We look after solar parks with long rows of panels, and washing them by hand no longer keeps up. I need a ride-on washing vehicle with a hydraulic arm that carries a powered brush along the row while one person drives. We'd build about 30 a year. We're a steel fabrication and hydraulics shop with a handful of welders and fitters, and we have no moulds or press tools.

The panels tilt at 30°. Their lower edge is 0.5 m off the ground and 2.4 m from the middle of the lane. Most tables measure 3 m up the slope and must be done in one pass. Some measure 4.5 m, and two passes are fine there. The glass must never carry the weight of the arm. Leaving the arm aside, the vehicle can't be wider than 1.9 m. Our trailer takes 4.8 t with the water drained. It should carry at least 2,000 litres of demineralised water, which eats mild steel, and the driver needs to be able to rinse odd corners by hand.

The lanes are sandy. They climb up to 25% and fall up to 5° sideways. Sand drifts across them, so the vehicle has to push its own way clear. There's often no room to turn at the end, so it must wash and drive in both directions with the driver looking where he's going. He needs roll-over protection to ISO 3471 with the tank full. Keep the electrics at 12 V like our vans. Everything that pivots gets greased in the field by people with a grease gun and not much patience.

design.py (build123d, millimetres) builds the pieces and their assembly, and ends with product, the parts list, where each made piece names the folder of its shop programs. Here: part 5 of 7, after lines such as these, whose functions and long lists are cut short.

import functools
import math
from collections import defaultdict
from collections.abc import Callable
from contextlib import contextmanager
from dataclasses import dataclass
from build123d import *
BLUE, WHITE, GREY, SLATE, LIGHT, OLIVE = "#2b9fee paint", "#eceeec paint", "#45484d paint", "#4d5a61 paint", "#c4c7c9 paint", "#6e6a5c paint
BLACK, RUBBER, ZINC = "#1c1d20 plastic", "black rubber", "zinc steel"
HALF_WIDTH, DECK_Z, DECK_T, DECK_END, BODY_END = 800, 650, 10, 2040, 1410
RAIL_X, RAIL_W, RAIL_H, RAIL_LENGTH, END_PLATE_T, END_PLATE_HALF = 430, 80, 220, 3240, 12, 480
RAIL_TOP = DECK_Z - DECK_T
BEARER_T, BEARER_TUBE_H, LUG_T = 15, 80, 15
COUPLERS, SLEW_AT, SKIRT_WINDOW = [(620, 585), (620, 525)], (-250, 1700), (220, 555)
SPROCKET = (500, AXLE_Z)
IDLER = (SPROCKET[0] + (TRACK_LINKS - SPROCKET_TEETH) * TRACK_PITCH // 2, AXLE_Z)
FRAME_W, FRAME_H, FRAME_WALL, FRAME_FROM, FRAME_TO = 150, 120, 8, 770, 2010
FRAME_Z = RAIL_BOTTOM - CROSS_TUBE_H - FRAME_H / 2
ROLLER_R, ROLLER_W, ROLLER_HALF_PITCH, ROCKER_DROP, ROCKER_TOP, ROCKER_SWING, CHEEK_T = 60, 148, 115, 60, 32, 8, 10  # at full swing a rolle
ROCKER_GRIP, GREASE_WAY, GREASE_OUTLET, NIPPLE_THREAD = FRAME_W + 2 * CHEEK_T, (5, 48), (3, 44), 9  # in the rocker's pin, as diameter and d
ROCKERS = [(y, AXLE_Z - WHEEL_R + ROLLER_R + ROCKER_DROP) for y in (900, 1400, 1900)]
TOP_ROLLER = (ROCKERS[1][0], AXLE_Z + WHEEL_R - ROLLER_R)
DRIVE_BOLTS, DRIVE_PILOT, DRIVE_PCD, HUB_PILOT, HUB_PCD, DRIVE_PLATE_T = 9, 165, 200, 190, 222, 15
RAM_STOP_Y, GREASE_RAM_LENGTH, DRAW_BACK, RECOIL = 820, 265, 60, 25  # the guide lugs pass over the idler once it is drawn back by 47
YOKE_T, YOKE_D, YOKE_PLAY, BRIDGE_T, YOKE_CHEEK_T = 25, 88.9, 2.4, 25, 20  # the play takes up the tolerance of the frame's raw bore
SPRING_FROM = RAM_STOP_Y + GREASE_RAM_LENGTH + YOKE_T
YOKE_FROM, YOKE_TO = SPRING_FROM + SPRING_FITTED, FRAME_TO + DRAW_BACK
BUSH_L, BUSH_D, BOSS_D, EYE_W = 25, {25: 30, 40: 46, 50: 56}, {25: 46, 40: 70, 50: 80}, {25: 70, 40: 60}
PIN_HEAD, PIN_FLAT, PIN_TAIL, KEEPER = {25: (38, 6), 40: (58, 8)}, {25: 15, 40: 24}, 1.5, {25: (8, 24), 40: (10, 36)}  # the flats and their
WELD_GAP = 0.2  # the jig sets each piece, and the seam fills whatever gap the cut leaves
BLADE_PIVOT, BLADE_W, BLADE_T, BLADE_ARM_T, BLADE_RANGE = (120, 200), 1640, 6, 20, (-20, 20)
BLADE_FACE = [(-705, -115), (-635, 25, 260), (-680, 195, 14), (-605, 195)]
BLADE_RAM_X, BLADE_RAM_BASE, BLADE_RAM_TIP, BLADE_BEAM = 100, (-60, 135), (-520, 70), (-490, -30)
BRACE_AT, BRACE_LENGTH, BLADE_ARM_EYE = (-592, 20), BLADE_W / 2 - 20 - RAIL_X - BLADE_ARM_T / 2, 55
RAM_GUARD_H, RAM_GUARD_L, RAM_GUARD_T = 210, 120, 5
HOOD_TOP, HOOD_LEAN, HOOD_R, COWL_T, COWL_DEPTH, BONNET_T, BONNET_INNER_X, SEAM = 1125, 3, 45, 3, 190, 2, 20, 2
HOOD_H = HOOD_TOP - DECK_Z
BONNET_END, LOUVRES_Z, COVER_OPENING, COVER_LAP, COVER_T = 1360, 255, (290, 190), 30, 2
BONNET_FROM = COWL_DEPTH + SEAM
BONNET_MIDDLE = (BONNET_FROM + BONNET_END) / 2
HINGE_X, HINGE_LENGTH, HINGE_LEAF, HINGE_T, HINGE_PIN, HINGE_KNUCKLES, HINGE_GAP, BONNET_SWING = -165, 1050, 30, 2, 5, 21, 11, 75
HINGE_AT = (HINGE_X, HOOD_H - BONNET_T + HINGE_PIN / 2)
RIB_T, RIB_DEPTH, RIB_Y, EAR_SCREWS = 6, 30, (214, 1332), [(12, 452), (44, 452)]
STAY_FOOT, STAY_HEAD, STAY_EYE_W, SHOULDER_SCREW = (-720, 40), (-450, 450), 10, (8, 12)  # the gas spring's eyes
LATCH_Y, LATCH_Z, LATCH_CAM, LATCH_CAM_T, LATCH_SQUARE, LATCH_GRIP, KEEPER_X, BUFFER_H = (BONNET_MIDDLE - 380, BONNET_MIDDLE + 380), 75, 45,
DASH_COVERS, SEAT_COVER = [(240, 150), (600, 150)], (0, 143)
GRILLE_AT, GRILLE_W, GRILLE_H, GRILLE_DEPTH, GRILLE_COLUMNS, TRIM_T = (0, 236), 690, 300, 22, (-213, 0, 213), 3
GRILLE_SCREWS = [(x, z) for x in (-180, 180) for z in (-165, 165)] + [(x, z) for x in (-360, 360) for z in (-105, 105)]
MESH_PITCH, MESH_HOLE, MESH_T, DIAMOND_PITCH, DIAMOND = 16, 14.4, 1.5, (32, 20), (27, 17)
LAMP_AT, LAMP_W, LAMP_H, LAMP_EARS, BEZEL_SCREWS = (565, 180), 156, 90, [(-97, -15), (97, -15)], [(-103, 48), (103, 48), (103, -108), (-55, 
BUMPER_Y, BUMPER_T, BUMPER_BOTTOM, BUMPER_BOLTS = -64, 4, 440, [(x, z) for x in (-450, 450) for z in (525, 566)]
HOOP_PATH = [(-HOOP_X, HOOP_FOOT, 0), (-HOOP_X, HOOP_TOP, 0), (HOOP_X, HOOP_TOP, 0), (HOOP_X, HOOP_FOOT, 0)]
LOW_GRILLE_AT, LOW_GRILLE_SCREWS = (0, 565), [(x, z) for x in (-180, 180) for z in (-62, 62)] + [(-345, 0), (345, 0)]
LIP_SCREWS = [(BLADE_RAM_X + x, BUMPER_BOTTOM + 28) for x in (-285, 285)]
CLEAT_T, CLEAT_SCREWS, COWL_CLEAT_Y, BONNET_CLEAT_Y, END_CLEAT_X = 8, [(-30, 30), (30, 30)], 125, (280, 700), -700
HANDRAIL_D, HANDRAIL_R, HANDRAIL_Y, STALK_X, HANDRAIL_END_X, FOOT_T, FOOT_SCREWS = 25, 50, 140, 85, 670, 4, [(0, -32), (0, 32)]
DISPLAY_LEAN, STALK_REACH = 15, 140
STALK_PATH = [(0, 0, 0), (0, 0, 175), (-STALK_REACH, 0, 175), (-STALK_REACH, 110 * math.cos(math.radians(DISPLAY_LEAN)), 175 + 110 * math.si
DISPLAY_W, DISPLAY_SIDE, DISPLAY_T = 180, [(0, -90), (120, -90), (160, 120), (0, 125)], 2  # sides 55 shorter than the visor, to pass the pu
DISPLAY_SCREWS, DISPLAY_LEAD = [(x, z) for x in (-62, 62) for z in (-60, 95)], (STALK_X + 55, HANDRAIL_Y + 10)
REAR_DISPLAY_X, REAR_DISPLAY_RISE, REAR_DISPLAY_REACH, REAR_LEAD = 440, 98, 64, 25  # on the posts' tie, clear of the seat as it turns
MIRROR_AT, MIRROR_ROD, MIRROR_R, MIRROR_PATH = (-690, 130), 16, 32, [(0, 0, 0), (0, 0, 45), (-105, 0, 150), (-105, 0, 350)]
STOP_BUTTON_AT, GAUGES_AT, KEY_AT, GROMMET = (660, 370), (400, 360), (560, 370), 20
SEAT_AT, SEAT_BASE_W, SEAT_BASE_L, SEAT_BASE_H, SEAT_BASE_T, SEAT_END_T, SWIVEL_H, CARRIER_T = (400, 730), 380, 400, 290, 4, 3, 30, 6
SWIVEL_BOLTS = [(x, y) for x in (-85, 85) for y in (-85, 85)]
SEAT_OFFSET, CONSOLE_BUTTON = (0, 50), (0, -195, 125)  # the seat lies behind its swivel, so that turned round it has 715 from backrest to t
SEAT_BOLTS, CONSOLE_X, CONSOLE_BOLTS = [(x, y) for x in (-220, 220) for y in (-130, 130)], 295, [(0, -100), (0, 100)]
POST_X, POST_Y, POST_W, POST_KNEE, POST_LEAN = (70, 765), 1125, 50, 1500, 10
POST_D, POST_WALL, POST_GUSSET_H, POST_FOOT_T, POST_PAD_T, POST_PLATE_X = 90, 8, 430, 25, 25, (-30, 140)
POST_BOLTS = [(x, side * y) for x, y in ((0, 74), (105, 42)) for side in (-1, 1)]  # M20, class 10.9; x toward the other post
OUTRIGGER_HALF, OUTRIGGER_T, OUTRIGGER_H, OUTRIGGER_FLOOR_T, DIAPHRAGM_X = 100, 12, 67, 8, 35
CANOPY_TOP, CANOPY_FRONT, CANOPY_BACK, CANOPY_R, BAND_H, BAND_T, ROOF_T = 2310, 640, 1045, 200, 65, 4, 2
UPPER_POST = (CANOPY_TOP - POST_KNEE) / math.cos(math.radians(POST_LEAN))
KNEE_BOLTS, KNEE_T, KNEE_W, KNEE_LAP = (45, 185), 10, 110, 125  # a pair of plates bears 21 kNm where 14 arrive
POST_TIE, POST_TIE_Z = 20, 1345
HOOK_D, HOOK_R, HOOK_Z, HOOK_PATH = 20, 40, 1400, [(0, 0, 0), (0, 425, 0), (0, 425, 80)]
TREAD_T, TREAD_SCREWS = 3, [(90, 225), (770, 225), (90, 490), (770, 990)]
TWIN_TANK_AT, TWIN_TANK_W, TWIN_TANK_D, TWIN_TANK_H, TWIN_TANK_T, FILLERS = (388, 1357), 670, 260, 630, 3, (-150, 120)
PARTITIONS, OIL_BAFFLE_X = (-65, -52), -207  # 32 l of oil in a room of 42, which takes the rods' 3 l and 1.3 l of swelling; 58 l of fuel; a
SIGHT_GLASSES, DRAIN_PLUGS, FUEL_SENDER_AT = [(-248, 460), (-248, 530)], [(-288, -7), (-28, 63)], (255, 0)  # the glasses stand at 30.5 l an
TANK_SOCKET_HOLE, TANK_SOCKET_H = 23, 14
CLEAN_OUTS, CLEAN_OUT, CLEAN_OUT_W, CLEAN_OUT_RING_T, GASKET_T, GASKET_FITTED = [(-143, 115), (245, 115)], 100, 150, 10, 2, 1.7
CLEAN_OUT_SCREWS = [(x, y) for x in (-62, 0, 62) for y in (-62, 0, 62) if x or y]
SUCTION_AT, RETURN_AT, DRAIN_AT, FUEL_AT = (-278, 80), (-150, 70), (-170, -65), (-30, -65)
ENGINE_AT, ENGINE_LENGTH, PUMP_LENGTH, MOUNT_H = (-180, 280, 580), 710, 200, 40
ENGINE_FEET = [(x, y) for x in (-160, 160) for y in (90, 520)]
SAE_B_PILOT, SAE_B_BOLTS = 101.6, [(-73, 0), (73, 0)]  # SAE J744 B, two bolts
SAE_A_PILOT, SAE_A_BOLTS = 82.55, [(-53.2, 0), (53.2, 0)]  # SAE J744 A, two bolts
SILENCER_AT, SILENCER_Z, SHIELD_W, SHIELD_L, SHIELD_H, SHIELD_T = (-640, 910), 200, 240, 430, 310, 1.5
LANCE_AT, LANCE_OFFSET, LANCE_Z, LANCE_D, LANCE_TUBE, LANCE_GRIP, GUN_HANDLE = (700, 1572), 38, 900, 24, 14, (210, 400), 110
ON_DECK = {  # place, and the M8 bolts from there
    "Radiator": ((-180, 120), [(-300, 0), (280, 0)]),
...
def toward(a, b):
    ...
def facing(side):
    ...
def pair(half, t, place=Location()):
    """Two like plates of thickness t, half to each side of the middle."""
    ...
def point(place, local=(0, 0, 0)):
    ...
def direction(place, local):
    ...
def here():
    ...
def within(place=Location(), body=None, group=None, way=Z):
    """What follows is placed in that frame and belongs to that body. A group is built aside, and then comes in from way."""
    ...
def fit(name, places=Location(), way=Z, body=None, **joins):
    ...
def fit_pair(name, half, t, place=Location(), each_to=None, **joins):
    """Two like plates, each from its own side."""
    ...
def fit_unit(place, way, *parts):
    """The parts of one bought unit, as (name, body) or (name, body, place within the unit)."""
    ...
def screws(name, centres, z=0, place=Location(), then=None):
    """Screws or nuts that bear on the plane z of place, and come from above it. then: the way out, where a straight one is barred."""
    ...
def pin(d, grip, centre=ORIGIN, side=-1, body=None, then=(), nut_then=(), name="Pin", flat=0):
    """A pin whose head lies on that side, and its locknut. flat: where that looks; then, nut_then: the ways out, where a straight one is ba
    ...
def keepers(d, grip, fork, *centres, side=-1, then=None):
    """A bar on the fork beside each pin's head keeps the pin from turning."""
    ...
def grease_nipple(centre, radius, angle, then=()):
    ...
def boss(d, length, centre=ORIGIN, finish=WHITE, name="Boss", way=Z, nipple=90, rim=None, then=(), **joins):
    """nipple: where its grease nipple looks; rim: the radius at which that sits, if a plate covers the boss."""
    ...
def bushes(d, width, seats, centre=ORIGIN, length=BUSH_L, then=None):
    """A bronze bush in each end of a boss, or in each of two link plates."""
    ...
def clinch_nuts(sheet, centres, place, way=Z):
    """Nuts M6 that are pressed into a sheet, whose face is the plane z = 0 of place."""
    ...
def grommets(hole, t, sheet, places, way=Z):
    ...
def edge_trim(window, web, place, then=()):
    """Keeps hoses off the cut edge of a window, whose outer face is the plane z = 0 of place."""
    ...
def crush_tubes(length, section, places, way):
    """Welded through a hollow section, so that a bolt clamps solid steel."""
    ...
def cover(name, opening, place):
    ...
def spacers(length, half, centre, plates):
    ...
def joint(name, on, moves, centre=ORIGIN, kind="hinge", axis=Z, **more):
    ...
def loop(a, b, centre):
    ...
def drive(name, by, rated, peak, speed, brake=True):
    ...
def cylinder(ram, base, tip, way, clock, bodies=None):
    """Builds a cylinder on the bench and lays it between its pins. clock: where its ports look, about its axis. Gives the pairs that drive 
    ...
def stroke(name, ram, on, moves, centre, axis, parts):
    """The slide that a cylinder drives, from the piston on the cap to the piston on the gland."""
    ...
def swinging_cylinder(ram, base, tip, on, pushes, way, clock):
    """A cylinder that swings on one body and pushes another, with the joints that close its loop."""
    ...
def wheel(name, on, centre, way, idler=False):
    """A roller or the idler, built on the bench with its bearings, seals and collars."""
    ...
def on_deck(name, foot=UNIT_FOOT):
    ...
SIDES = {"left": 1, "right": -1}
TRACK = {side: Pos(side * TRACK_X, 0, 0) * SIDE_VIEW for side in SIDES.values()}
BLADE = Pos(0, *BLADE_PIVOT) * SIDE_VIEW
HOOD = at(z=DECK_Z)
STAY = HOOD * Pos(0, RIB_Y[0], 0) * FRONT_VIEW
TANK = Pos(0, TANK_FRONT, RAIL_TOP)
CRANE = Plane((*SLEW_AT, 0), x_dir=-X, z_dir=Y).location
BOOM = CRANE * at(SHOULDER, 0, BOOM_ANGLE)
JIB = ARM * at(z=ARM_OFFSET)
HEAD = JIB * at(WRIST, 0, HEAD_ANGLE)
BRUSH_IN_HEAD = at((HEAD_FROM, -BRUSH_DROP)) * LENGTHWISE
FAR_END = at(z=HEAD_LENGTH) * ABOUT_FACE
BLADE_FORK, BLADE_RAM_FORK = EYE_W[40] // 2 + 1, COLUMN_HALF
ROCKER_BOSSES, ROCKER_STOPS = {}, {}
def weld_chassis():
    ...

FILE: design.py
def fit_running_gear(name, side):
    for k, (centre, seat, stop) in enumerate(zip(ROCKERS, ROCKER_BOSSES[side], ROCKER_STOPS[side]), 1):
        rocker = f"{name} rocker {k}"
        bushes(25, FRAME_W - 1, [seat], centre, then=-1000 * Y)
        joint(rocker, "carrier", rocker, centre, range=[-ROCKER_SWING, ROCKER_SWING], holds_by="load")  # the ground swings it
        with within(at(centre), rocker, rocker, -Y):
            inner, outer = pair(FRAME_W / 2, CHEEK_T)[::side]
            cheek = fit("Rocker plate", outer)
            keepers(25, ROCKER_GRIP, cheek, ORIGIN, side=side)
            STOPS.extend({"joint": rocker, "at": swing, "between": cheek + [stop]} for swing in (-ROCKER_SWING, ROCKER_SWING))
            for axle, letter in zip(ROLLER_AXLES, "ab"):
                wheel(f"{name} roller {k}{letter}", rocker, axle, -side * Z)
            fit("Rocker plate", inner, -side * Z)
            for axle in ROLLER_AXLES:
                pin(25, ROCKER_GRIP, axle, side, name="Axle")
        pin(25, ROCKER_GRIP, centre, side, rocker, nut_then=[-1000 * Y])
        fit("Grease nipple", at(centre) * facing(side) * at(z=ROCKER_GRIP / 2 + PIN_HEAD[25][1]), side * Z, rocker)
    wheel(f"{name} top roller", "carrier", TOP_ROLLER, [110 * Y, 3000 * X])
    pin(25, ROCKER_GRIP, TOP_ROLLER, side, nut_then=[-30 * side * Z, -1000 * Y], name="Axle")
    yoke, along = f"{name} yoke", lambda y: at((y, FRAME_Z)) * LENGTHWISE
    ram = fit("Grease ram", along(RAM_STOP_Y), X)
    with within(body=yoke, group=yoke, way=X):
        tube = fit("Yoke tube", along(YOKE_FROM + YOKE_T))
        fit("Yoke guide", along(FRAME_TO - 50), -X, weld=tube)
        fit("Spring seat", along(YOKE_FROM), -X, weld=tube)
        fit("Yoke cheek", pair(FRAME_W / 2, YOKE_CHEEK_T, at(IDLER)), X, weld=fit("Yoke bridge", along(YOKE_TO), X, weld=tube))
        spring = fit("Recoil spring", along(SPRING_FROM), -X, "carrier")
        cage = fit("Spring plate", along(SPRING_FROM - YOKE_T), -X, "carrier")
        tie = fit("Tie rod", along(SPRING_FROM - YOKE_T), -X)  # screwed home while a press holds the stack
        idler = wheel(f"{name} idler", yoke, IDLER, X, idler=True)
        pin(25, FRAME_W + 2 * YOKE_CHEEK_T, IDLER, side, name="Axle")
    with within(at(SPROCKET) * facing(side)):
        motor = fit_unit(Location(), Z, ("Travel motor", "carrier"), ("Travel hub", f"{name} sprocket"))
        screws("Hex bolt M12x35", bolt_circle(DRIVE_PCD, DRIVE_BOLTS), DRIVE_PLATE_T - DRIVE_FACE, FLIP, then=[200 * Z, side * 1000 * Y])
        with within(body=f"{name} sprocket"):
            sprocket = fit("Sprocket", at(z=HUB_FACE))
            screws("Hex bolt M12x45", bolt_circle(HUB_PCD, DRIVE_BOLTS), -HUB_FACE)
    track = fit("Rubber track", at(SPROCKET), "wound")  # endless: levered over the drawn-back idler, then tensioned with grease; it runs round with the sprocket
    joint(f"{name} track", "carrier", f"{name} sprocket", SPROCKET)
    joint(f"{name} recoil", "carrier", yoke, (YOKE_FROM, FRAME_Z), "slide", X, range=[-RECOIL, 0])
    STOPS.extend([{"joint": f"{name} recoil", "at": -RECOIL, "between": tie + ram}, {"joint": f"{name} recoil", "at": 0, "between": tie + cage}])
    SPRINGS.append({"copy": spring[0], "from": ["carrier", point(here(), (SPRING_FROM, FRAME_Z))], "to": [yoke, point(here(), (YOKE_FROM, FRAME_Z))]})
    COUPLES.append({"follows": f"{name} idler", "drive": f"{name} track", "between": idler + sprocket, "belt": track[0]})
    drive(f"{name} track", motor, 4000, 5600, 775)


def fit_blade():
    joint("blade", "carrier", "blade", range=BLADE_RANGE)
    with within(at(z=BLADE_RAM_X)):
        swinging_cylinder(BLADE_RAM, BLADE_RAM_BASE, BLADE_RAM_TIP, "carrier", "blade", -X, 0)  # about 12 kNm and 15 degrees a second
        pin(40, 2 * (BLADE_RAM_FORK + COLUMN_T), BLADE_RAM_BASE, 1, then=[-1000 * Y])
    with within(body="blade", group="blade", way=-X):
        beam = fit("Blade beam", at(BLADE_BEAM, BLADE_ARM_T / 2 - RAIL_X))
        arms = fit_pair("Blade arm", RAIL_X - BLADE_ARM_T / 2, BLADE_ARM_T, weld=beam)
        with within(at(z=BLADE_RAM_X)):
            lugs = fit("Blade rod lug", pair(BLADE_FORK, LUG_T, at(BLADE_RAM_TIP)), Y, weld=beam)
            keepers(40, 2 * (BLADE_FORK + LUG_T), lugs[:1], BLADE_RAM_TIP, then=Y)
        with within(at((-465, BLADE_BEAM[1] + 50), BLADE_RAM_X) * LENGTHWISE, group="ram guard", way=Y):
            fit("Ram guard", weld=beam)
            crown = Pos(0, RAM_GUARD_H, RAM_GUARD_L / 2) * ON_TOP
            screws("Hex bolt M12x20", [ORIGIN], place=crown)
            screws("Nut M12", [ORIGIN], RAM_GUARD_T, crown * FLIP)
        board = fit("Mouldboard", way=-X, weld=arms)
        ribs = fit_pair("Blade rib", BLADE_W / 2 - 20, 10, weld=board)
        for spot, *ends in zip(pair(RAIL_X + BLADE_ARM_T / 2, BRACE_LENGTH, at(BRACE_AT)), arms, ribs):
            fit("Blade brace", spot, X, weld=ends)
        fit("Cutting edge", toward(*BLADE_FACE[:2]) * Plane((-25, BLADE_T, 0), x_dir=Z, z_dir=Y).location, -X, weld=board)
        for arm, side in zip(arms, (-1, 1)):
            with within(at(z=side * RAIL_X)):
                bushes(40, EYE_W[40], boss(40, EYE_W[40], finish=SLATE, name="Eye", way=side * Z, nipple=0, rim=BLADE_ARM_EYE, weld=[arm]), then=500 * X)
    for side in (-1, 1):
        with within(at(z=side * RAIL_X)):
            pin(40, 2 * (BLADE_FORK + LUG_T), side=side, nut_then=[-1000 * Y])
    with within(at(z=BLADE_RAM_X)):
        pin(40, 2 * (BLADE_FORK + LUG_T), BLADE_RAM_TIP, body="blade", then=[3000 * Y])


def fit_power_pack():
    fit("Engine mount", [at(foot, DECK_Z) for foot in moved(ENGINE_FEET, ENGINE_AT)])
    with within(Pos(ENGINE_AT), group="power pack"):
        fit("Engine")
        for k in range(2):
            with within(Pos(0, ENGINE_LENGTH + k * PUMP_LENGTH, 0) * REARWARD):
                fit("Travel pump")
                screws("Hex bolt M12x35", SAE_B_BOLTS, 15, then=1000 * Y)
    with within(Pos(ENGINE_AT) * Pos(0, ENGINE_LENGTH + 2 * PUMP_LENGTH, 0) * REARWARD):
        fit("Gear pump", way=[500 * Z, -1500 * Y])
        screws("Hex bolt M12x35", SAE_B_BOLTS, 15, then=[500 * Z, -1500 * Y])
    for x, y in ENGINE_FEET:
        screws("Hex bolt M10x25", moved([(x, y)], ENGINE_AT), DECK_Z + MOUNT_H + 10, then=10 * x * X)
    fit_unit(at(ON_DECK["Radiator"][0], DECK_Z), [-30 * Y, 3000 * Z], ("Radiator", None), ("Fan shroud", None))
    screws("Hex bolt M8x16", deck_bolts("Radiator"), DECK_Z + UNIT_FOOT)
    on_deck("Silencer")
    on_deck("Heat shield", SHIELD_T)
    for name in ("Oil cooler", "Coolant bottle", "Battery", "Air cleaner", "Pilot valve", "Reversing valve", "Boom valve", "Water pump", "Strainer", "Return filter", "Slope sensor", "Fuse box", "Controller case", "Lance clip"):
        on_deck(name)
    fit("Terminal fuse", at(moved(POLES, ON_DECK["Battery"][0])[0], DECK_Z + BATTERY_H), clamp=["Battery-1"])
    with within(at(ON_DECK["Controller case"][0], DECK_Z)):
        fit("Controller board", at(z=BOARD_Z))
        screws("Cap screw M3x8", BOARD_HOLES, BOARD_Z + BOARD_T)
        fit("Controller lid", at(z=CASE_H))
        screws("Cap screw M4x12", CASE_SCREWS, CASE_H + 4)
    with within(at(TWIN_TANK_AT, DECK_Z + UNIT_FOOT), group="fuel and oil tank"):
        shell = fit("Twin tank shell")
        partitions = fit("Twin tank wall", [Pos(x, 0, 0) * SIDE_VIEW for x in PARTITIONS], -Z, weld=shell)
        baffle = fit("Oil baffle", Pos(OIL_BAFFLE_X, 0, 0) * SIDE_VIEW, -Z, weld=shell)
        floor = fit("Twin tank floor", at(z=-UNIT_FOOT), -Z, weld=shell + partitions + baffle)
        with within(SIDE_VIEW):
            fit_pair("Twin tank wall", TWIN_TANK_W / 2 - 5 - TWIN_TANK_T, TWIN_TANK_T, weld=shell + floor)
        for name, centre in (("Suction elbow", SUCTION_AT), ("Return diffuser", RETURN_AT), ("Tank nipple", DRAIN_AT), ("Tank nipple", FUEL_AT)):
            fit(name, at(centre, -UNIT_FOOT) * FLIP, -Z, weld=floor)
        fit("Filler", [at((x, 0), TWIN_TANK_H) for x in FILLERS], weld=shell)
        front = Pos(0, -TWIN_TANK_D / 2, 0) * FRONT_VIEW
        for name, wall, place in (*[("Drain plug", floor, at(centre, -UNIT_FOOT) * FLIP) for centre in DRAIN_PLUGS], *[("Sight glass", shell, front * at(centre)) for centre in SIGHT_GLASSES],
                                  ("Fuel sender", shell, at(FUEL_SENDER_AT, TWIN_TANK_H))):
            with within(place):
                fit("Tank socket", weld=wall)
                fit(name, at(z=TANK_SOCKET_H))
        for centre in CLEAN_OUTS:
            with within(front * at(centre, CLEAN_OUT_RING_T)):
                fit("Cleanout ring", at(z=-CLEAN_OUT_RING_T), weld=shell)
                fit("Cleanout gasket")
                fit("Cleanout cover", at(z=GASKET_FITTED))
                screws("Hex bolt M6x12", CLEAN_OUT_SCREWS, GASKET_FITTED + TWIN_TANK_T)
    screws("Hex bolt M8x16", deck_bolts("Twin tank floor"), DECK_Z + UNIT_FOOT)
    with within(FRONT_VIEW):
        fit("Quick coupler", [at(centre) for centre in COUPLERS])
        for centre in COUPLERS:
            fit("Bulkhead nut", at(centre, -4) * FLIP, [-40 * Z, -1000 * Y])


DISPLAY = HOOD * at(COWL_FEET[0], HOOD_H + FOOT_T) * Pos(STALK_PATH[-1]) * Rot(DISPLAY_LEAN, 0, 0)
DASH = HOOD * Pos(0, COWL_DEPTH, 0) * FRONT_VIEW
REAR_DISPLAY = at((REAR_DISPLAY_X, POST_Y + POST_D / 2 + REAR_DISPLAY_REACH), POST_TIE_Z + POST_TIE / 2 + REAR_DISPLAY_RISE, 180)


def fit_bonnet():
    buffers = fit("Bonnet buffer", [HOOD * plane.location * at(centre) for plane in LATCH_KEEPERS for centre in CLEAT_SCREWS], -X)
    unlatched = {"front latch": 90, "rear latch": 90}
    with within(HOOD, group="bonnet"):
        side = fit("Bonnet side")
        fit("Bonnet end", Pos(0, BONNET_END - 3, 0) * FRONT_VIEW, Y, weld=side)
        fit("Bonnet ear", Pos(0, BONNET_FROM, 0) * FRONT_VIEW, -Y, weld=side)
        leaf, flap = fit_unit(Pos(0, BONNET_MIDDLE, 0) * FRONT_VIEW * at(HINGE_AT), -Z, ("Hinge leaf", None), ("Hinge flap", "bonnet"))
        JOINS.append([leaf, *side, "weld"])
        with within(body="bonnet", group="bonnet lid"):
            fit("Bonnet rib", [Pos(0, y + RIB_T, 0) * FRONT_VIEW for y in RIB_Y], X - Z, weld=fit("Bonnet", weld=[flap]))
            for name, y in zip(unlatched, LATCH_Y):
                with within(flank(-HALF_WIDTH, y, -1).location * at((0, LATCH_Z))):
                    housing = fit_unit(Location(), Z, ("Latch housing", None), ("Latch handle", name))
                    fit("Bulkhead nut", at(z=-BONNET_T) * FLIP, -Z)
                    with within(body=name):
                        fit("Latch cam", way=-Z)
                        screws("Hex bolt M6x12", [ORIGIN], LATCH_GRIP + LATCH_CAM_T, FLIP)
                    joint(name, "bonnet", name, range=[0, unlatched[name]], holds_by=housing)
    with within(STAY):
        middle = at(z=SHOULDER_SCREW[1] / 2)
        stay = fit_unit(middle, Z, ("Stay rod", "stay rod", toward(STAY_FOOT, STAY_HEAD)), ("Stay tube", "stay tube", toward(STAY_HEAD, STAY_FOOT)))
        for centre, body in ((STAY_FOOT, None), (STAY_HEAD, "bonnet")):
            fit("Shoulder screw", at(centre), body=body)
        joint("bonnet", "carrier", "bonnet", HINGE_AT, axis=-Z, range=[0, BONNET_SWING], after=unlatched, holds_by=stay)
        joint("stay foot", "carrier", "stay rod", STAY_FOOT)
        joint("stay", "stay rod", "stay tube", (*STAY_FOOT, middle.position.Z), "slide", Vector(polar(1, heading(STAY_FOOT, STAY_HEAD))))
        loop("stay tube", "bonnet", STAY_HEAD)
    STOPS.extend([{"joint": "bonnet", "at": 0, "between": ["Bonnet-1", buffers[0]]}, {"joint": "bonnet", "at": BONNET_SWING, "between": stay}])

def fit_bodywork():
    fit("Tread plate", at(z=DECK_Z))
    screws("Button screw M6x12", TREAD_SCREWS, DECK_Z + TREAD_T)
    fit_bonnet()
    with within(HOOD, group="cowl"):
        cowl = fit("Cowl")
        clinch_nuts(cowl, moved(GRILLE_SCREWS, GRILLE_AT) + both_halves(moved(BEZEL_SCREWS, LAMP_AT)), COWL_FACE.location * at(z=-COWL_T) * ABOUT_FACE)
        clinch_nuts(cowl, mirrored(COWL_TOP_SCREWS), at(z=HOOD_H - COWL_T) * ABOUT_FACE)
        for side in (1, -1):
            fit("Cowl corner", corner_plane(side).location, corner_plane(side).z_dir, weld=cowl)
        with within(HOOD.inverse() * DASH):
            with within(group="dash", way=-Z):
                dash = fit("Dash panel", weld=cowl)
                for centre in DASH_COVERS:
                    clinch_nuts(dash, cover_screws(COVER_OPENING), at(centre, COWL_T))
                clinch_nuts(dash, EAR_SCREWS, at(z=COWL_T))
            for centre in DASH_COVERS:
                cover("Access cover", COVER_OPENING, at(centre) * FLIP)
            for name, centre in (("Stop button", STOP_BUTTON_AT), ("Key switch", KEY_AT), ("Engine gauge", GAUGES_AT)):
                fit(name, at(centre) * FLIP, -Z)
                fit("Bulkhead nut", at(centre, COWL_T), [50 * Z, -1000 * Y])
        with within(COWL_FACE.location * at(GRILLE_AT)):
            with within(group="grille"):
                grille = fit("Grille", at(z=TRIM_T))
                fit("Grille mesh", [at(centre, TRIM_T + GRILLE_DEPTH - 2 - MESH_T) for centre in GRILLE_WINDOWS], -Z, weld=grille)
                fit("Grille flange", way=-Z, weld=grille)
            screws("Button screw M6x12", GRILLE_SCREWS, TRIM_T)
        for name, side in SIDES.items():
            with within(COWL_FACE.location * at((side * LAMP_AT[0], LAMP_AT[1]))):
                with within(group=f"{name} headlamp"):
                    fit("Lamp bezel", Location() if side > 0 else at(z=TRIM_T) * ABOUT_FACE)
                    fit_unit(Location(), -Z, ("Headlamp", None), ("Headlamp lens", None))
                    screws("Button screw M6x16", LAMP_EARS, TRIM_T)
                screws("Button screw M6x12", BEZEL_SCREWS if side > 0 else mirrored(BEZEL_SCREWS), TRIM_T)
        with within(at(z=HOOD_H + FOOT_T), group="handrail"):
            stalk = fit("Display stalk", at(COWL_FEET[0]))
            rail = fit("Handrail", at(COWL_FEET[1]), X, weld=stalk)
            for foot, tube in zip(COWL_FEET, (stalk, rail)):
                fit("Rail foot", at(foot, -FOOT_T), -Z, weld=tube)
            with within(at(COWL_FEET[0]) * Pos(STALK_PATH[-1]) * Rot(DISPLAY_LEAN, 0, 0)):
                hood = fit("Display hood", way=Y, weld=stalk)
                ridge = (8, DISPLAY_SIDE[3][1])
                fit("Display visor", Pos(0, *ridge) * Rot(heading(ridge, DISPLAY_SIDE[2]), 0, 0), weld=hood)
                fit("Display", Pos(0, DISPLAY_T, 0), Y)
                screws("Button screw M6x16", DISPLAY_SCREWS, place=FRONT_VIEW)
        with within(at(MIRROR_AT, HOOD_H + FOOT_T), group="mirror"):
            arm = fit("Mirror arm")
            fit("Rail foot", at(z=-FOOT_T), -Z, weld=arm)
        grommets(GROMMET, COWL_T, cowl, at(DISPLAY_LEAD, HOOD_H), [20 * Z, 1000 * Y])
        screws("Button screw M6x12", COWL_TOP_SCREWS, HOOD_H + FOOT_T)
        fit("Mirror", at(MIRROR_AT, HOOD_H + FOOT_T) * Pos(MIRROR_PATH[-1]), clamp=arm)
    screws("Button screw M6x10", mirrored(EAR_SCREWS), SEAM, DASH * ABOUT_FACE, then=3000 * Y)
    for plane in (*COWL_FLANKS, *BONNET_FLANKS, BONNET_BACK):
        screws("Button screw M8x12", CLEAT_SCREWS, place=HOOD * plane.location, then=3000 * Y if plane is BONNET_FLANKS[1] else None)
    with within(Pos(0, BUMPER_Y, 0) * FRONT_VIEW):
        with within(group="bumper", way=[100 * Z, 3000 * Y]):
            bumper = fit("Bumper")
            clinch_nuts(bumper, LOW_GRILLE_SCREWS, at(LOW_GRILLE_AT) * FLIP)
            clinch_nuts(bumper, mirrored(LIP_SCREWS), ABOUT_FACE)
            screws("Button screw M6x12", LIP_SCREWS, BUMPER_T)
            hoop = fit("Bumper hoop", at(z=BUMPER_T / 2), Y, weld=bumper)
            fit("Bumper spacer", [at(centre, BUMPER_Y) for centre in BUMPER_BOLTS], -Z, weld=bumper)
            fit("Hoop plug", [at(end, BUMPER_T / 2) * ON_TOP for end in HOOP_PATH[::3]], -Y, press=hoop)
            with within(at(LOW_GRILLE_AT, BUMPER_T)):
                with within(group="lower grille"):
                    fit("Lower mesh", [at((x, 0), -MESH_T) for x in GRILLE_COLUMNS], -Z, weld=fit("Lower grille"))
                screws("Button screw M6x12", LOW_GRILLE_SCREWS, TRIM_T)
        screws("Hex bolt M12x80", BUMPER_BOLTS, BUMPER_T)


SEAT = at(SEAT_AT, DECK_Z + SEAT_BASE_H + SWIVEL_H)


def fit_station():
    knees, posts = [], []
    with within(group="lower posts", way=[10 * Z, -30 * Y, 3000 * Z]):
        for x, angle in POSTS:
            with within(at((x, POST_Y)), group=f"post at {x}"):
                posts += fit("Lower post", at(z=DECK_Z + POST_FOOT_T))
                with within(at(z=DECK_Z, angle=angle)):
                    foot = fit("Post foot", way=-Z, weld=posts[-1:])
                    fit("Post gusset", Pos(POST_W / 2, OUTRIGGER_T / 2, POST_FOOT_T) * FRONT_VIEW, X, weld=posts[-1:] + foot)
                with within(at(z=POST_KNEE) * SIDE_VIEW):
                    fit_pair("Knee plate", POST_W / 2, KNEE_T, weld=posts[-1:])
                    knees.append(here())
        tie = fit("Post tie", Pos(POST_X[0] - POST_W / 4, POST_Y + (POST_D + POST_TIE) / 2, POST_TIE_Z) * SIDE_VIEW, Y, weld=posts)
        bracket = fit("Display bracket", REAR_DISPLAY, weld=tie)
        fit("Hose hook", Pos(POST_X[1], POST_Y + POST_D / 2, HOOK_Z), Y, weld=posts[1:])
    for x, angle in POSTS:
        screws("Hex bolt M20x60", POST_BOLTS, POST_FOOT_T, at((x, POST_Y), DECK_Z, angle), then=[300 * Z, 100 * X, (1 if angle else -1) * 300 * Y, 3000 * Z])
    with within(REAR_DISPLAY):
        grommets(GROMMET, COWL_T, bracket, at((0, REAR_LEAD), COWL_T - REAR_DISPLAY_RISE))
        fit("Display", Pos(0, COWL_T, 0), Y)
        screws("Button screw M6x16", DISPLAY_SCREWS, place=FRONT_VIEW)
    with within(at(SEAT_AT, DECK_Z), group="seat base"):
        base = fit("Seat base")
        for name, angle in (("front", 0), ("rear", 180)):
            with within(Rot(0, 0, angle) * Pos(0, 5 + SEAT_END_T - SEAT_BASE_L / 2, 0) * FRONT_VIEW):
                with within(group=f"seat base {name}"):
                    clinch_nuts(fit("Seat base end", weld=base), cover_screws(COVER_OPENING), at(SEAT_COVER) * FLIP)
                cover("Access cover", COVER_OPENING, at(SEAT_COVER, SEAT_END_T))
        swivel = fit_unit(at(z=SEAT_BASE_H), Z, ("Swivel base", None), ("Swivel top", "seat", at(z=SWIVEL_H) * FLIP))
        screws("Hex bolt M8x16", SWIVEL_BOLTS, SEAT_BASE_T - SEAT_BASE_H, FLIP)
    screws("Hex bolt M8x16", deck_bolts("Seat base"), DECK_Z + SEAT_BASE_T)
    with within(SEAT, "seat"):
        fit("Seat carrier")
        screws("Hex bolt M8x16", SWIVEL_BOLTS, CARRIER_T)
        with within(at(SEAT_OFFSET, CARRIER_T)):
            fit("Seat")
            for x, insert in ((CONSOLE_X, "Lance button"), (-CONSOLE_X, "Stop button")):  # this stop button turns with the operator
                fit("Joystick console", at((x, 0)))
                fit(insert, at((x, 0)) * Pos(CONSOLE_BUTTON) * FRONT_VIEW, [-50 * Y, 3000 * Z])
        for x, y in CARRIER_SCREWS:
            screws("Hex bolt M8x16", [(x, -y)], place=FLIP, then=[40 * Z, (350 + y) * Y, 3000 * X])
        joint("seat", "carrier", "seat", range=[0, 180], holds_by=swivel)
    with within(group="canopy"):
        with within(Pos(0, POST_Y, POST_KNEE) * Rot(POST_LEAN, 0, 0)):
            posts = fit("Upper post", [Pos(x, 0, 0) for x in POST_X])
            for x, post, side in zip(POST_X, posts, (-1, 1)):
                crush_tubes(POST_W, [post], [Pos(x, 0, z) * SIDE_VIEW for z in KNEE_BOLTS], side * X)
            fit("Canopy crossbar", Pos(POST_X[0] + POST_W / 2, 0, UPPER_POST - 65) * SIDE_VIEW, Y, weld=posts)
            fit("Grab handle", Pos(POST_X[1], -POST_D / 2, 150), -Y, weld=posts[1:])
        middle = (sum(POST_X) / 2, 0)
        fit("Canopy roof", at(middle, CANOPY_TOP), weld=fit("Canopy band", at(middle, CANOPY_TOP - BAND_H), weld=posts))
    for knee, side in zip(knees, (-1, 1)):
        screws("Hex bolt M16x100", [(y, side * z) for y, z in KNEE_HOLES], POST_W / 2 + KNEE_T, knee * facing(side), then=[-250 * X, 4000 * Z])
        screws("Nut M16", [(y, -side * z) for y, z in KNEE_HOLES], POST_W / 2 + KNEE_T, knee * facing(-side), then=[10 * Z, 4000 * X])


def fit_water_tank():
    with within(TANK, group="water tank"):
        floor = fit("Tank floor")
        with within(Pos(0, TANK_L / 2, 0) * SIDE_VIEW):
            sides = fit_pair("Tank side", TANK_HALF, TANK_SIDE_T, weld=floor)
        fit("Tank baffle", [Pos(0, y, 0) * FRONT_VIEW for y in TANK_BAFFLES], weld=floor + sides)
        stiffeners = fit("Tank stiffener", [Pos(side * STIFFENER_X, y, z) for y, z in ((TANK_T + 30, TANK_T), (TANK_L - TANK_T - 30, TANK_T + TANK_R)) for side in (1, -1)], weld=floor)
        top = fit("Tank top", weld=floor + sides + stiffeners)
        for plate_copy, side in zip(sides, (-1, 1)):
            fit("Tank rib", [Pos(side * (TANK_HALF + TANK_SIDE_T + 10), y, 0) for y in TANK_RIBS], side * X, weld=[plate_copy])
            fit("Side port", [Pos(side * (TANK_HALF + TANK_SIDE_T), TANK_L / 2 + y, z) * SIDE_VIEW * facing(side) for y, z in SIDE_PORTS], side * X, weld=[plate_copy])
        fit("Tank foot", [spot for y in TANK_FEET for spot in pair(RAIL_X + RAIL_W / 2, 8, Pos(0, y, 0) * SIDE_VIEW)], -Z, weld=floor)
        with within(FRONT_VIEW):
            fit("Outlet valve", at(OUTLET_AT), weld=top)
            fit("Level gauge", at((GAUGE_X, 0)), weld=top)
            fit("Level sender", at(SENDER_AT), weld=top)
        with within(at(HATCH_AT, TANK_H)):
            fit("Hatch ring", weld=top)
            fit("Hatch", at(z=HATCH_RING_T))
            screws("Button screw M6x12", HATCH_SCREWS, HATCH_RING_T + 6)
        with within(Pos(0, TANK_L, CAMERA_Z) * REARWARD):
            fit("Camera pad", weld=floor)
            fit("Rear camera", at(z=CAMERA_PAD_T))
            screws("Button screw M6x12", CAMERA_SCREWS, CAMERA_PAD_T + 3)
    for side in SIDES.values():
        screws("Hex bolt M12x20", [(y, side * z) for y, z in TANK_BOLTS], RAIL_X + RAIL_W / 2 + 8, SIDE_VIEW * facing(side))


SLEW_MOTOR = at(SLEW_AT, SLEW_Z) * Pos(WORM_AT[0], WORM_HALF, WORM_AT[1]) * REARWARD


def fit_column():
    fit_unit(at(SLEW_AT, DECK_Z), Z, ("Rotary union", None), ("Union rotor", "column"))
    screws("Hex bolt M8x16", deck_bolts("Rotary union"), DECK_Z + UNIT_FOOT)
    with within(at(SLEW_AT, SLEW_Z)):
        encoder = ("Slew encoder", None, Pos(WORM_AT[0], -WORM_HALF, WORM_AT[1]) * FRONT_VIEW)
        *_, ring, worm = fit_unit(Location(), Z, ("Slew housing", None), encoder, ("Slew ring", "column"), ("Slew worm", "worm", here().inverse() * SLEW_MOTOR))
        screws("Cap screw M16x100", bolt_circle(SLEW_INNER_PCD, SLEW_BOLTS), SLEW_HUB)
        joint("slew", "carrier", "column", range=[-90, 270])
    with within(SLEW_MOTOR):
        drive("slew", fit_unit(Location(), Z, ("Orbital motor", None), ("Motor shaft", "worm")), 7000, 9300, 8)  # the motor's 300 Nm, and 400 Nm at its port reliefs of 145 bar; 78:1, 30 % efficiency
        screws("Cap screw M12x30", SAE_A_BOLTS, 14)
        joint("worm", "carrier", "worm")
    COUPLES.append({"follows": "worm", "drive": "slew", "ratio": SLEW_RATIO, "between": [worm, ring], "unit": True})
    with within(CRANE, "column", "column", Y):
        front = fit("Column front")
        sides = fit_pair("Column side", COLUMN_HALF, COLUMN_T, weld=front)
        keepers(40, CHEEK_GRIP, sides[:1], LIFT_BASE)
        back = fit("Column back", toward(*COLUMN_BACK) * ON_TOP, -X, weld=sides)
        foot, crown = at((0, COLUMN_Z - COLUMN_BASE_T)) * ON_TOP, at(COLUMN_CAP_AT) * ON_TOP
        base = fit("Column base", foot, -Y, weld=sides + front + back)
        cap = fit("Column cap", crown, Y, weld=sides + front + back)
        for name, spot, side in spacers(COLUMN_HALF - BLADE_FORK, COLUMN_HALF, LIFT_BASE, sides):
            fit(name, spot, X, weld=[side])
        bushes(40, 2 * BOOM_HALF - 2, boss(40, 2 * BOOM_HALF - 2, SHOULDER, nipple=180, weld=sides), SHOULDER)
        fit("Access plug", foot * at(ACCESS_AT, COLUMN_BASE_T), Y, press=base)
        hose_clamps(toward(*COLUMN_BACK), [COLUMN_CLAMP])
        grommets(DIAPHRAGM_HOLE, DIAPHRAGM_T, cap, crown * at(z=DIAPHRAGM_T), [25 * Y, 3000 * X])
        for x in COLUMN_WINDOWS:
            edge_trim(HOSE_WINDOW, back, toward(*COLUMN_BACK) * ON_TOP * at((x, 0), WEB_T) * FLIP)
        edge_trim(HOSE_WINDOW, front, COLUMN_FACE.location * at((0, LIFT_HOSE_Z - COLUMN_Z)), then=[3000 * Y])
    with within(at(SLEW_AT), "column"):
        for centre in bolt_circle(SLEW_OUTER_PCD, SLEW_BOLTS):
            screws("Hex bolt M16x65", [centre], COLUMN_Z, then=[Vector(centre) / 2, 3000 * Z])  # class 10.9, 28 deep in the ring: the bolt is weaker than its thread


def hose_clamps(web, stations, pads_on=None):
    with within(web * ON_TOP):
        if pads_on:
            fit("Clamp pad", [at((x, 0)) for x in stations], weld=pads_on)
        fit("Hose clamp", [at((x, 0), WEB_T) for x in stations])
        screws("Cap screw M6x35", [(x, 0) for x in stations], WEB_T + CLAMP_H)


BOOM_GRIP, CHEEK_GRIP = 2 * (BOOM_HALF + BOOM_SIDE_T + DOUBLER_T), 2 * (COLUMN_HALF + COLUMN_T)
WRIST_GRIP, HEAD_GRIP = 2 * (WRIST_HALF + WRIST_T), SPINE + 2 * WRIST_T
BOOM_SENSOR = toward(*BOOM_BOTTOM) * ON_TOP * at(BOOM_SENSOR_AT) * FLIP
HEAD_SENSOR = at((HEAD_SENSOR_AT, SPINE_TOP - BRUSH_DROP)) * ON_TOP * at(z=SENSOR_PAD_T, angle=90)


def slope_sensor():
    fit("Slope sensor")
    screws("Hex bolt M8x16", ON_DECK["Slope sensor"][1], UNIT_FOOT)


def fit_boom():
    with within(BOOM, "boom"):
        with within(group="boom", way=Y):
            webs = fit("Boom bottom", toward(*BOOM_BOTTOM) * ON_TOP)
            sides = fit_pair("Boom side", BOOM_HALF, BOOM_SIDE_T, weld=webs)
            root = toward(*BOOM_BOTTOM) * at((BOOM_DIAPHRAGM_AT, WEB_T + (BOOM_DIAPHRAGM_H - WELD_GAP) / 2)) * LENGTHWISE
            diaphragm = fit("Boom diaphragm", root, Y, weld=webs + sides)
            fit("Boom top", toward(*BOOM_TOP) * ON_TOP, Y, weld=sides + diaphragm)
            for name, origin, centre in (("Pin doubler", ORIGIN, ORIGIN), ("Pin doubler", LIFT_TIP, LIFT_TIP), ("Ram doubler", ORIGIN, FOLD_BASE), ("Tip doubler", ORIGIN, KNUCKLE)):
                keepers(40, BOOM_GRIP, fit_pair(name, BOOM_HALF + BOOM_SIDE_T, DOUBLER_T, at(origin), each_to=sides)[:1], centre)
            for centre in (LIFT_TIP, FOLD_BASE):
                for name, spot, side in spacers(BOOM_HALF - BLADE_FORK, BOOM_HALF, centre, sides):
                    fit(name, spot, -Y, weld=[side])
            bushes(40, 2 * LINK_HALF - 2, boss(40, 2 * LINK_HALF - 2, LINK_ROOT, nipple=0, weld=sides), LINK_ROOT)
            hose_clamps(toward(*BOOM_TOP), BOOM_CLAMPS)
            grommets(DIAPHRAGM_HOLE, DIAPHRAGM_T, diaphragm, root * FLIP, -X)
            edge_trim(FOLD_WINDOW, webs, toward(*BOOM_BOTTOM) * ON_TOP * at((BOOM_WINDOW - BOOM_BOTTOM[0][0], 0)))
            with within(BOOM_SENSOR):
                slope_sensor()
        pin(40, BOOM_GRIP)
        joint("shoulder", "column", "boom", range=SHOULDER_RANGE)
    with within(CRANE):
        tip = swung(LIFT_TIP, BOOM_ANGLE, SHOULDER)
        swinging_cylinder(LIFT_RAM, LIFT_BASE, tip, "column", "boom", X + 0.1 * Y, 270)  # about 38 kNm and 8 degrees a second at the shoulder
        pin(40, CHEEK_GRIP, LIFT_BASE, body="column", then=[3000 * X])
        pin(40, BOOM_GRIP, tip, body="boom", flat=BOOM_ANGLE)


def across_arm(s):
    return at((s, ARM_AXIS)) * LENGTHWISE


def pads(s, w, h, inward):
    """Four pads on their shims, inside or outside a tube's end, each pegged by two plugs from the wall's other face."""
    for angle, half in ((0, w), (90, h), (180, w), (270, h)):
        with within(across_arm(s) * Rot(0, 0, angle) * Pos(half, 0, 0) * Rot(0, -90 if inward else 90, 0)):
            for x in PAD_PLUGS:
                fit("Pad plug", at((x, 0), -ARM_WALL) * FLIP, [-14 * Z, 500 * ((-Y if angle == 270 else Y) if inward else X)])
            fit("Pad shim", way=[8 * Z, 500 * X])
            fit("Slide pad", at(z=SHIM_T), [8 * Z, 500 * X])


def fit_arm():
    with within(JIB, "arm", "arm", X + Y):
        tube = fit("Outer arm", across_arm(ARM_FROM))
        saddles = [fit(name, across_arm(s), X, weld=tube)[0] for name, s in zip(("Inner saddle", "Outer saddle"), SADDLES)]
        with within(at(z=-ARM_OFFSET)):
            cheeks = [fit("Knuckle cheek", spot, -X, weld=saddles[k:])[0] for k, spot in enumerate(pair(COLUMN_HALF, COLUMN_T)[::-1])]
            keepers(40, CHEEK_GRIP, cheeks[1:], PUSH_ROOT)
            web = fit("Knuckle web", way=Y, weld=cheeks + saddles[1:])
            fit("Knuckle top", at((0, BRACKET_TOP)) * ON_TOP, Y, weld=saddles + cheeks + web)
            gussets = fit("Knuckle gusset", [at((0, n)) * ON_TOP for n in GUSSETS], X - Z, weld=tube + saddles[1:])
            knuckle = boss(40, 2 * BOOM_HALF - 2, way=-Z, nipple=100, weld=cheeks)
        collars = [fit("Arm collar", across_arm(s), X, weld=seams)[0] for s, seams in zip(COLLARS, (tube + gussets, tube))]
        fit("Cylinder guard", at(z=-BOW_OFFSET), -Y, weld=[saddles[1], collars[1]])
        keepers(25, WRIST_GRIP, fit("Telescope lug", pair(WRIST_HALF, WRIST_T, at(TELE_BASE)), -Y, weld=tube)[:1], TELE_BASE)
        hose_clamps(at((0, ARM_AXIS + ARM_H / 2)), TAIL_CLAMPS, tube)
        with within(at(z=-ARM_OFFSET)):
            bushes(40, 2 * BOOM_HALF - 2, knuckle, then=-1000 * Y)
        pads(FRONT_PADS, ARM_W / 2 - ARM_WALL, ARM_H / 2 - ARM_WALL, True)
        for s in (FRONT_PADS, REAR_PADS):
            for angle in (90, 270):
                grease_nipple((s, ARM_AXIS), ARM_H / 2, angle)
        with within(at((REACH_AT, ARM_AXIS + ARM_H / 2)) * ON_TOP):
            fit("Reach sensor")
            screws("Hex bolt M6x12", REACH_BOLTS, UNIT_FOOT)
        with within(body="slider", group="telescopic tube", way=-X):
            slider = fit("Telescopic tube", across_arm(SLIDER_FROM))
            fit("Tube plug", across_arm(SLIDER_TO - PLUG_T), X, weld=slider)
            pads(REAR_PADS, SLIDER_W / 2, SLIDER_H / 2, False)
        fit("Tail cap", across_arm(ARM_FROM), -X)
        pin(25, ARM_W, TAIL_PIN)
        with within(body="slider"):
            with within(group="wrist", way=X):
                socket = fit("Socket tube", across_arm(SOCKET_FROM + RING_T))
                heel = fit("Socket heel", across_arm(SOCKET_FROM), -X, weld=socket)
                fit("Socket band", across_arm(SOCKET_BAND_AT - SOCKET_BAND_W / 2), X, weld=socket)
                end = fit("Socket end", across_arm(SLIDER_TO), X, weld=fit("Socket flange", across_arm(SLIDER_TO - RING_T), X, weld=socket))
                keepers(25, WRIST_GRIP, fit("Socket lug", pair(WRIST_HALF, WRIST_T, at(TELE_TIP)), -X, weld=heel)[:1], TELE_TIP)
                plates = fit_pair("Wrist plate", WRIST_HALF, WRIST_T, weld=end)
                keepers(25, WRIST_GRIP, plates[:1], TILT_BASE)
                fit("Manifold pad", MANIFOLD, Y, weld=socket)
                seats = [(centre, boss(25, SPINE - 2, centre, weld=plates)) for centre in (WRIST, ROCKER_ROOT)]
                lower_web = fit("Wrist web", at(WRIST_BOX_AT, 0, 180), -Y, weld=plates)
                fit("Wrist web", at(WRIST_BOX_AT), Y, weld=plates + lower_web)
                for centre, seat in seats:
                    bushes(25, SPINE - 2, seat, centre)
                fit("Head manifold", MANIFOLD * at(z=12), Y)
                screws("Cap screw M8x50", MANIFOLD_BOLTS, 52, MANIFOLD)
            screws("Hex bolt M16x35", SOCKET_BOLTS, RING_T, across_arm(SLIDER_TO), then=1000 * Y)
            for side in (-1, 1):
                screws("Hex bolt M10x55", [ORIGIN], SLIDER_W / 2 + 55, at((SOCKET_BAND_AT, ARM_AXIS)) * facing(side))
        stroke("telescope", TELE_RAM, "arm", "slider", (FRONT_PADS, ARM_AXIS), X, cylinder(TELE_RAM, TELE_BASE, TELE_TIP, -Y, 270, ("arm", "slider")))
        pin(25, WRIST_GRIP, TELE_BASE)
        pin(25, WRIST_GRIP, TELE_TIP, body="slider")
        for s in REELS:
            with within(at((s, ARM_AXIS), ARM_W / 2)):
                fit("Hose reel")
                for x, y in REEL_BOLTS:
                    screws("Hex bolt M6x12", [(x, y)], UNIT_FOOT, then=25 * y * Y)
    with within(BOOM):
        tip, root = link_apex(), swung(PUSH_ROOT, ARM_ANGLE, KNUCKLE)
        pin(40, BOOM_GRIP, KNUCKLE, body="boom", nut_then=[-200 * X, 3000 * Y])
        joint("knuckle", "boom", "arm", KNUCKLE, range=KNUCKLE_RANGE)
        link_pair("Push link", 40, APEX_PIN, root, tip, BLADE_FORK, LINK_T, 2 * COLUMN_HALF - 2, PUSH_EYE, [150 * X, 2000 * Y])
        pin(40, CHEEK_GRIP, root, body="arm", nut_then=[-500 * X, 3000 * Z], flat=ARM_ANGLE)
        swinging_cylinder(FOLD_RAM, FOLD_BASE, tip, "boom", "knuckle link", [-250 * Y, -3000 * Z], 270)  # about 18 kNm and 10 degrees a second at the knuckle
        pin(40, BOOM_GRIP, FOLD_BASE, body="boom")
        with within(body="knuckle link"):
            fit("Link spacer", pair(LINK_HALF - LINK_SPACER, LINK_SPACER, at(tip)), -Y)
            front, rear = pair(LINK_HALF, LINK_T, toward(LINK_ROOT, tip))
            fit("Knuckle link", rear, Y)
            for d, centre in ((40, LINK_ROOT), (APEX_PIN, tip)):
                made(f"Link pin {d}", "alloy steel 42CrMo4", ZINC, threads=LINK_PIN_THREADS)
                fit(f"Link pin {d}", at(centre), -Z)
            fit("Knuckle link", front, -Z)
            for centre, way in ((LINK_ROOT, [3000 * X]), (tip, [-400 * X, 3000 * Z])):
                fit("Locknut 40", at(centre, LINK_HALF + LINK_T), [12 * Z, *way])
                fit("Locknut 40", at(centre, -LINK_HALF - LINK_T) * FLIP, -Z)
        joint("knuckle link", "boom", "knuckle link", LINK_ROOT)
        joint("push link", "arm", "push link", root)
        loop("push link", "knuckle link", tip)


MANIFOLD = at((MANIFOLD_AT, ARM_AXIS + SOCKET_D / 2)) * ON_TOP


def link_pair(name, d, tip_d, root, tip, half, t, width, rim, way):
    """Two link plates welded to one boss at their root, with greased bushes there and in their free eyes, whose radius is rim."""
    with within(toward(root, tip), name.lower(), name.lower(), way):
        seat, free_eye = boss(d, width), (math.dist(root, tip), 0)
        plates = fit_pair(name, half, t, weld=seat)
        bushes(d, width, seat)
        bushes(tip_d, 2 * (half + t), plates, free_eye, t)
        for side in (-1, 1):
            with within(at(z=side * (half + t / 2))):
                grease_nipple(free_eye, rim, 0)


def stack_brush():
    shaft = fit("Brush shaft", at(z=BRUSH_FROM))
    for end in (Location(), FAR_END):
        with within(end):
            fit("Shaft plug", at(z=BRUSH_FROM), -Z, weld=shaft)
    for k in range(BRUSH_LENGTH // MODULE):
        with within(at(z=BRUSH_FROM + k * MODULE), group=f"foam module {k + 1}"):
            discs = [at(z=MODULE * (i + 0.5) / DISCS_A_MODULE) * Rot(DISC_SLANT, 0, 0) * at(z=-DISC_T / 2, angle=90 * i) for i in range(DISCS_A_MODULE)]
            fit("Foam disc", discs, glue=fit("Module hub"))
    for end, name in ((Location(), "Drive stub"), (FAR_END, "Idle stub")):
        with within(end * ABOUT_FACE):
            fit("End collar", at(z=-BRUSH_FROM))
            fit(name)
            screws("Cap screw M10x35", STUB_BOLTS, STUB_FACE + STUB_FLANGE_T)


MOTOR_FACE = UCF_FLANGE + MOTOR_SPACER + MOTOR_PLATE_T

def sensor_place(z):
    return at(polar(GUARD_R + GUARD_T, SENSOR_ANGLE), z)


def build_head():
    ends = (Location(), FAR_END)
    spine, arches = fit("Spine", at((0, SPINE_Y), HANGER_T)), []
    for end in ends:
        with within(end):
            hanger = fit("Hanger", way=-Z, weld=spine)
            arches.append([fit("Hood arch", spot, way, weld=hanger)[0] for spot, way in ((at(z=HANGER_T), X), (at(z=RAIL_FROM) * ABOUT_FACE, -X))])
    middle = at(z=HEAD_LENGTH / 2, angle=RAIL_ANGLES[0])
    for k, half in enumerate(ends):
        rails = []
        for angle in RAIL_ANGLES:
            with within(half * at(z=RAIL_FROM, angle=angle)):
                rails += fit("Hood rail", Pos(RAIL_R, 0, 0), X, weld=[arches[0][k], arches[1][1 - k]])
        fit("Spray stay", half * middle * at(z=-STAY_T / 2), Y, weld=rails[:1])
    with within(BRUSH_IN_HEAD.inverse()):
        crush_tubes(SPINE, spine, [at(centre) for centre in BRACKET_HOLES], Z)
        hose_clamps(at((HEAD_FROM, SPINE_TOP - BRUSH_DROP)), SPINE_CLAMPS, spine)
        with within(HEAD_SENSOR):
            fit("Sensor pad", at(z=-SENSOR_PAD_T), weld=spine)
            slope_sensor()
        keepers(25, HEAD_GRIP, fit_pair("Head bracket", SPINE / 2, WRIST_T)[:1], ORIGIN, CRANK)
        screws("Hex bolt M12x140", mirrored(BRACKET_HOLES), HEAD_GRIP / 2, ABOUT_FACE)
        screws("Nut M12", BRACKET_HOLES, HEAD_GRIP / 2)
    sockets = [Pos(0, -SPRAY_D / 2, z) * Rot(90, 0, 0) for z in NOZZLES]
    for name, centre in zip(("wetting tube", "rinsing tube"), both_halves([SPRAY_AT])):
        with within(at(centre)):
            with within(group=name):
                tube = fit("Spray tube")
                fit("Nozzle socket", sockets, -Y, weld=tube)
            fit("Spray inlet", at(z=HANGER_T) * FLIP, -Z, crimp=tube)
            fit("Spray cap", at(z=HEAD_LENGTH - HANGER_T), crimp=tube)
            fit("Nozzle", [socket * at(z=NOZZLE_SOCKET) for socket in sockets], -Y)
    for k, half in enumerate(ends):
        with within(half):
            screws("Set screw M6x8", [ORIGIN], STAY_R, middle * at(STAY_EYE) * LENGTHWISE.inverse(), then=-1000 * Y)
            with within(group=f"splash sheet {k + 1}", way=X + 0.2 * Y):
                fit("Splash sheet", at(z=RAIL_FROM))
                for z in SENSORS:
                    with within(sensor_place(z)):
                        fit("Sensor arm", way=X)
                        normal, centres = Rot(0, 0, SENSOR_ANGLE) * LENGTHWISE, [(dz, 0) for dz in SENSOR_SCREWS]
                        screws("Button screw M6x16", centres, SENSOR_ARM_T, normal)
                        screws("Nut M6", centres, GUARD_T + 0.03, normal * FLIP)
                        with within(at((SENSOR_REACH, SENSOR_KNEE[1])) * ON_TOP):
                            fit("Gap sensor", at(z=SENSOR_ARM_T))
                            fit("Sensor nut", FLIP, -Z)
                    with within(at(z=z, angle=LEAD_CLIP_ANGLE) * Pos(GUARD_R + GUARD_T, 0, 0) * LENGTHWISE):
                        fit("Lead clip")
                        screws("Button screw M6x10", [ORIGIN], GUARD_T + 0.03, FLIP)
            for end in (Location(), at(z=HEAD_LENGTH) * FLIP):
                for angle in CLIP_ANGLES:
                    with within(at(angle=angle) * end * at(z=HANGER_T)):
                        fit("Sheet clip", way=X)
                        screws("Button screw M6x16", [(CLIP_SCREW_R, 0)], CLIP_T, FLIP)
                        screws("Nut M6", [(CLIP_SCREW_R, 0)], ARCH_T, then=-2000 * X)
            for angle in RAIL_ANGLES:
                with within(at(z=RAIL_FROM, angle=angle)):
                    fit("Clamp strip", Pos(GUARD_R + GUARD_T + STRIP_T / 2, 0, 0), X)
                    screws("Tapping screw 4.8x16", [(-z, 0) for z in STRIP_SCREWS], GUARD_R + GUARD_T + STRIP_T, LENGTHWISE)
    with within(body="brush", group="brush", way=-Y):
        stack_brush()
    for end in ends:
        with within(end * ABOUT_FACE):
            fit_unit(Location(), Z, ("Bearing housing", None), ("Bearing insert", "brush"))
            for angle in (0, 90):
                with within(at(z=INSERT_SCREW_Z, angle=angle) * LENGTHWISE.inverse(), "brush"):
                    screws("Set screw M8x6", [ORIGIN], STUB_D / 2 + 6)
    screws("Hex bolt M12x40", UCF_BOLTS, UCF_FLANGE, FAR_END * ABOUT_FACE)
    with within(ABOUT_FACE):
        fit("Key", Pos(JOURNAL / 2 - KEY_DEPTH, 0, KEY_Z), [10 * X, 500 * Z], "brush")
        fit("Coupling", at(z=COUPLING_FROM), body="brush")
        fit("Motor spacer", [at(centre, UCF_FLANGE) for centre in UCF_BOLTS])
        fit("Motor plate", at(z=MOTOR_FACE - MOTOR_PLATE_T))
        screws("Hex bolt M12x200", UCF_BOLTS, MOTOR_FACE)
        drive("brush", fit_unit(at(z=MOTOR_FACE), Z, ("Orbital motor", None), ("Motor shaft", "brush")), 300, 400, 720, brake=False)
        screws("Cap screw M12x30", SAE_A_BOLTS, MOTOR_FACE + 14)
        with within(at(z=COUPLING_FROM) * LENGTHWISE.inverse(), "brush"):
            for z, d in SET_SCREWS.items():
                screws("Set screw M8x20", [(z, 0)], d / 2 + 20)
    for end in ends:
        screws("Nut M12", UCF_BOLTS, HANGER_T, end, then=-1000 * Y)
    joint("brush", "head", "brush")


def fit_head():
    tip, root = wrist_apex(), swung(CRANK, HEAD_ANGLE, WRIST)
    with within(JIB * toward(ROCKER_ROOT, tip), "wrist rocker", "wrist rocker", [150 * X, -3000 * Z]):
        plates = fit_pair("Wrist rocker", SPINE / 2, WRIST_T, weld=fit("Rocker tie", at((125, 0), -SPINE / 2)))
        keepers(25, HEAD_GRIP, plates[:1], ORIGIN, (ROCKER_LENGTH, 0))
    with within(HEAD, "head"):
        joint("tilt", "slider", "head", range=TILT_RANGE)
        with within(BRUSH_IN_HEAD, group="head", way=-Y):
            build_head()
        pin(25, HEAD_GRIP)
    with within(JIB):
        link_pair("Tilt link", 25, 25, root, tip, WRIST_HALF, WRIST_T, SPINE - 2, TILT_LINK_EYE, [210 * (X + Y), -3000 * Z])
        pin(25, HEAD_GRIP, root, body="head", flat=HEAD_ANGLE)
        swinging_cylinder(TILT_RAM, TILT_BASE, tip, "slider", "wrist rocker", [-200 * Y, -3000 * Z], 270)  # about 3.3 kNm and 12 degrees a second at the head
        pin(25, WRIST_GRIP, TILT_BASE, body="slider")
        for centre in (ROCKER_ROOT, tip):
            pin(25, HEAD_GRIP, centre, body="wrist rocker", flat=heading(ROCKER_ROOT, tip))
        joint("wrist rocker", "slider", "wrist rocker", ROCKER_ROOT)
        joint("tilt link", "head", "tilt link", root)
        loop("tilt link", "wrist rocker", tip)


def assemble():
    weld_chassis()
    with within(BLADE):
        fit_blade()
    for name, side in SIDES.items():
        with within(TRACK[side]):
            fit_running_gear(name, side)
    fit_power_pack()
    fit_column()
    fit_boom()
    fit_arm()
    fit_head()
    fit_bodywork()
    fit_station()
    fit_water_tank()
    fit("Hand lance", at(LANCE_AT, LANCE_Z) * at((LANCE_OFFSET, 0)), [50 * Z, 100 * Y, 3000 * X], clamp=["Lance clip-1"])


def boom_at(shoulder=0, knuckle=0, tilt=0, blade=0):
    """The cylinders' travel for those angles."""
    return {f"{ram.name.lower()} cylinder": ram.travel(angle) for ram, angle in ((LIFT_RAM, shoulder), (FOLD_RAM, knuckle), (TILT_RAM, tilt), (BLADE_RAM, blade))}


def copies(name, piece):
    return [place * piece for place in PLACES[name]]


# ---- Hoses and wiring

RETURN_HOSE, HOSE, LOOM, LEAD, BEND = 32, 15, 10, 6, 3.6  # diameters, and the bend radius in diameters
WORLD, UNDER_DECK, CABLES = Location(), RAIL_TOP - 55, []


def leg(body, frame, *corners):
    """A stretch that is fast to one body. A corner is (x, y, z), with its bend radius if that is a wide one."""
    return body, frame, corners


def run(d, *legs, finish=RUBBER):
    """A hose or cable; between two legs it hangs free."""
    through = []
    for body, frame, corners in legs:
        points = [Vector(corner[:3]) for corner in corners]
        spans = [b - a for a, b in zip(points, points[1:])]
        wanted = [0, *((corner[3] if corner[3:] else BEND * d) * math.tan(math.radians(a.get_angle(b) / 2)) for corner, a, b in zip(corners[1:], spans, spans[1:])), 0]
        room = [min(1, span.length / (a + b + 1e-9)) for span, a, b in zip(spans, wanted, wanted[1:])]
        stations = [(points[0], spans[0])]
        for k in range(1, len(spans)):
            back = wanted[k] * min(room[k - 1:k + 1])
            stations += [(points[k] - spans[k - 1].normalized() * back, spans[k - 1]), (points[k] + spans[k].normalized() * back, spans[k])]
        stations.append((points[-1], spans[-1]))
        through += [[body, point(frame, p), direction(frame, way.normalized())] for k, (p, way) in enumerate(stations) if not k or (p - stations[k - 1][0]).length > 1]
    CABLES.append({"d": d, "finish": finish, "through": through})


def lay(d, *corners, finish=RUBBER):
    run(d, leg("carrier", WORLD, *corners), finish=finish)


def to_cylinder(name, side, *approach):
    body, valve, _ = PORTS[name]
    return leg(body, valve, *approach, (-18, 11 * side, 15))
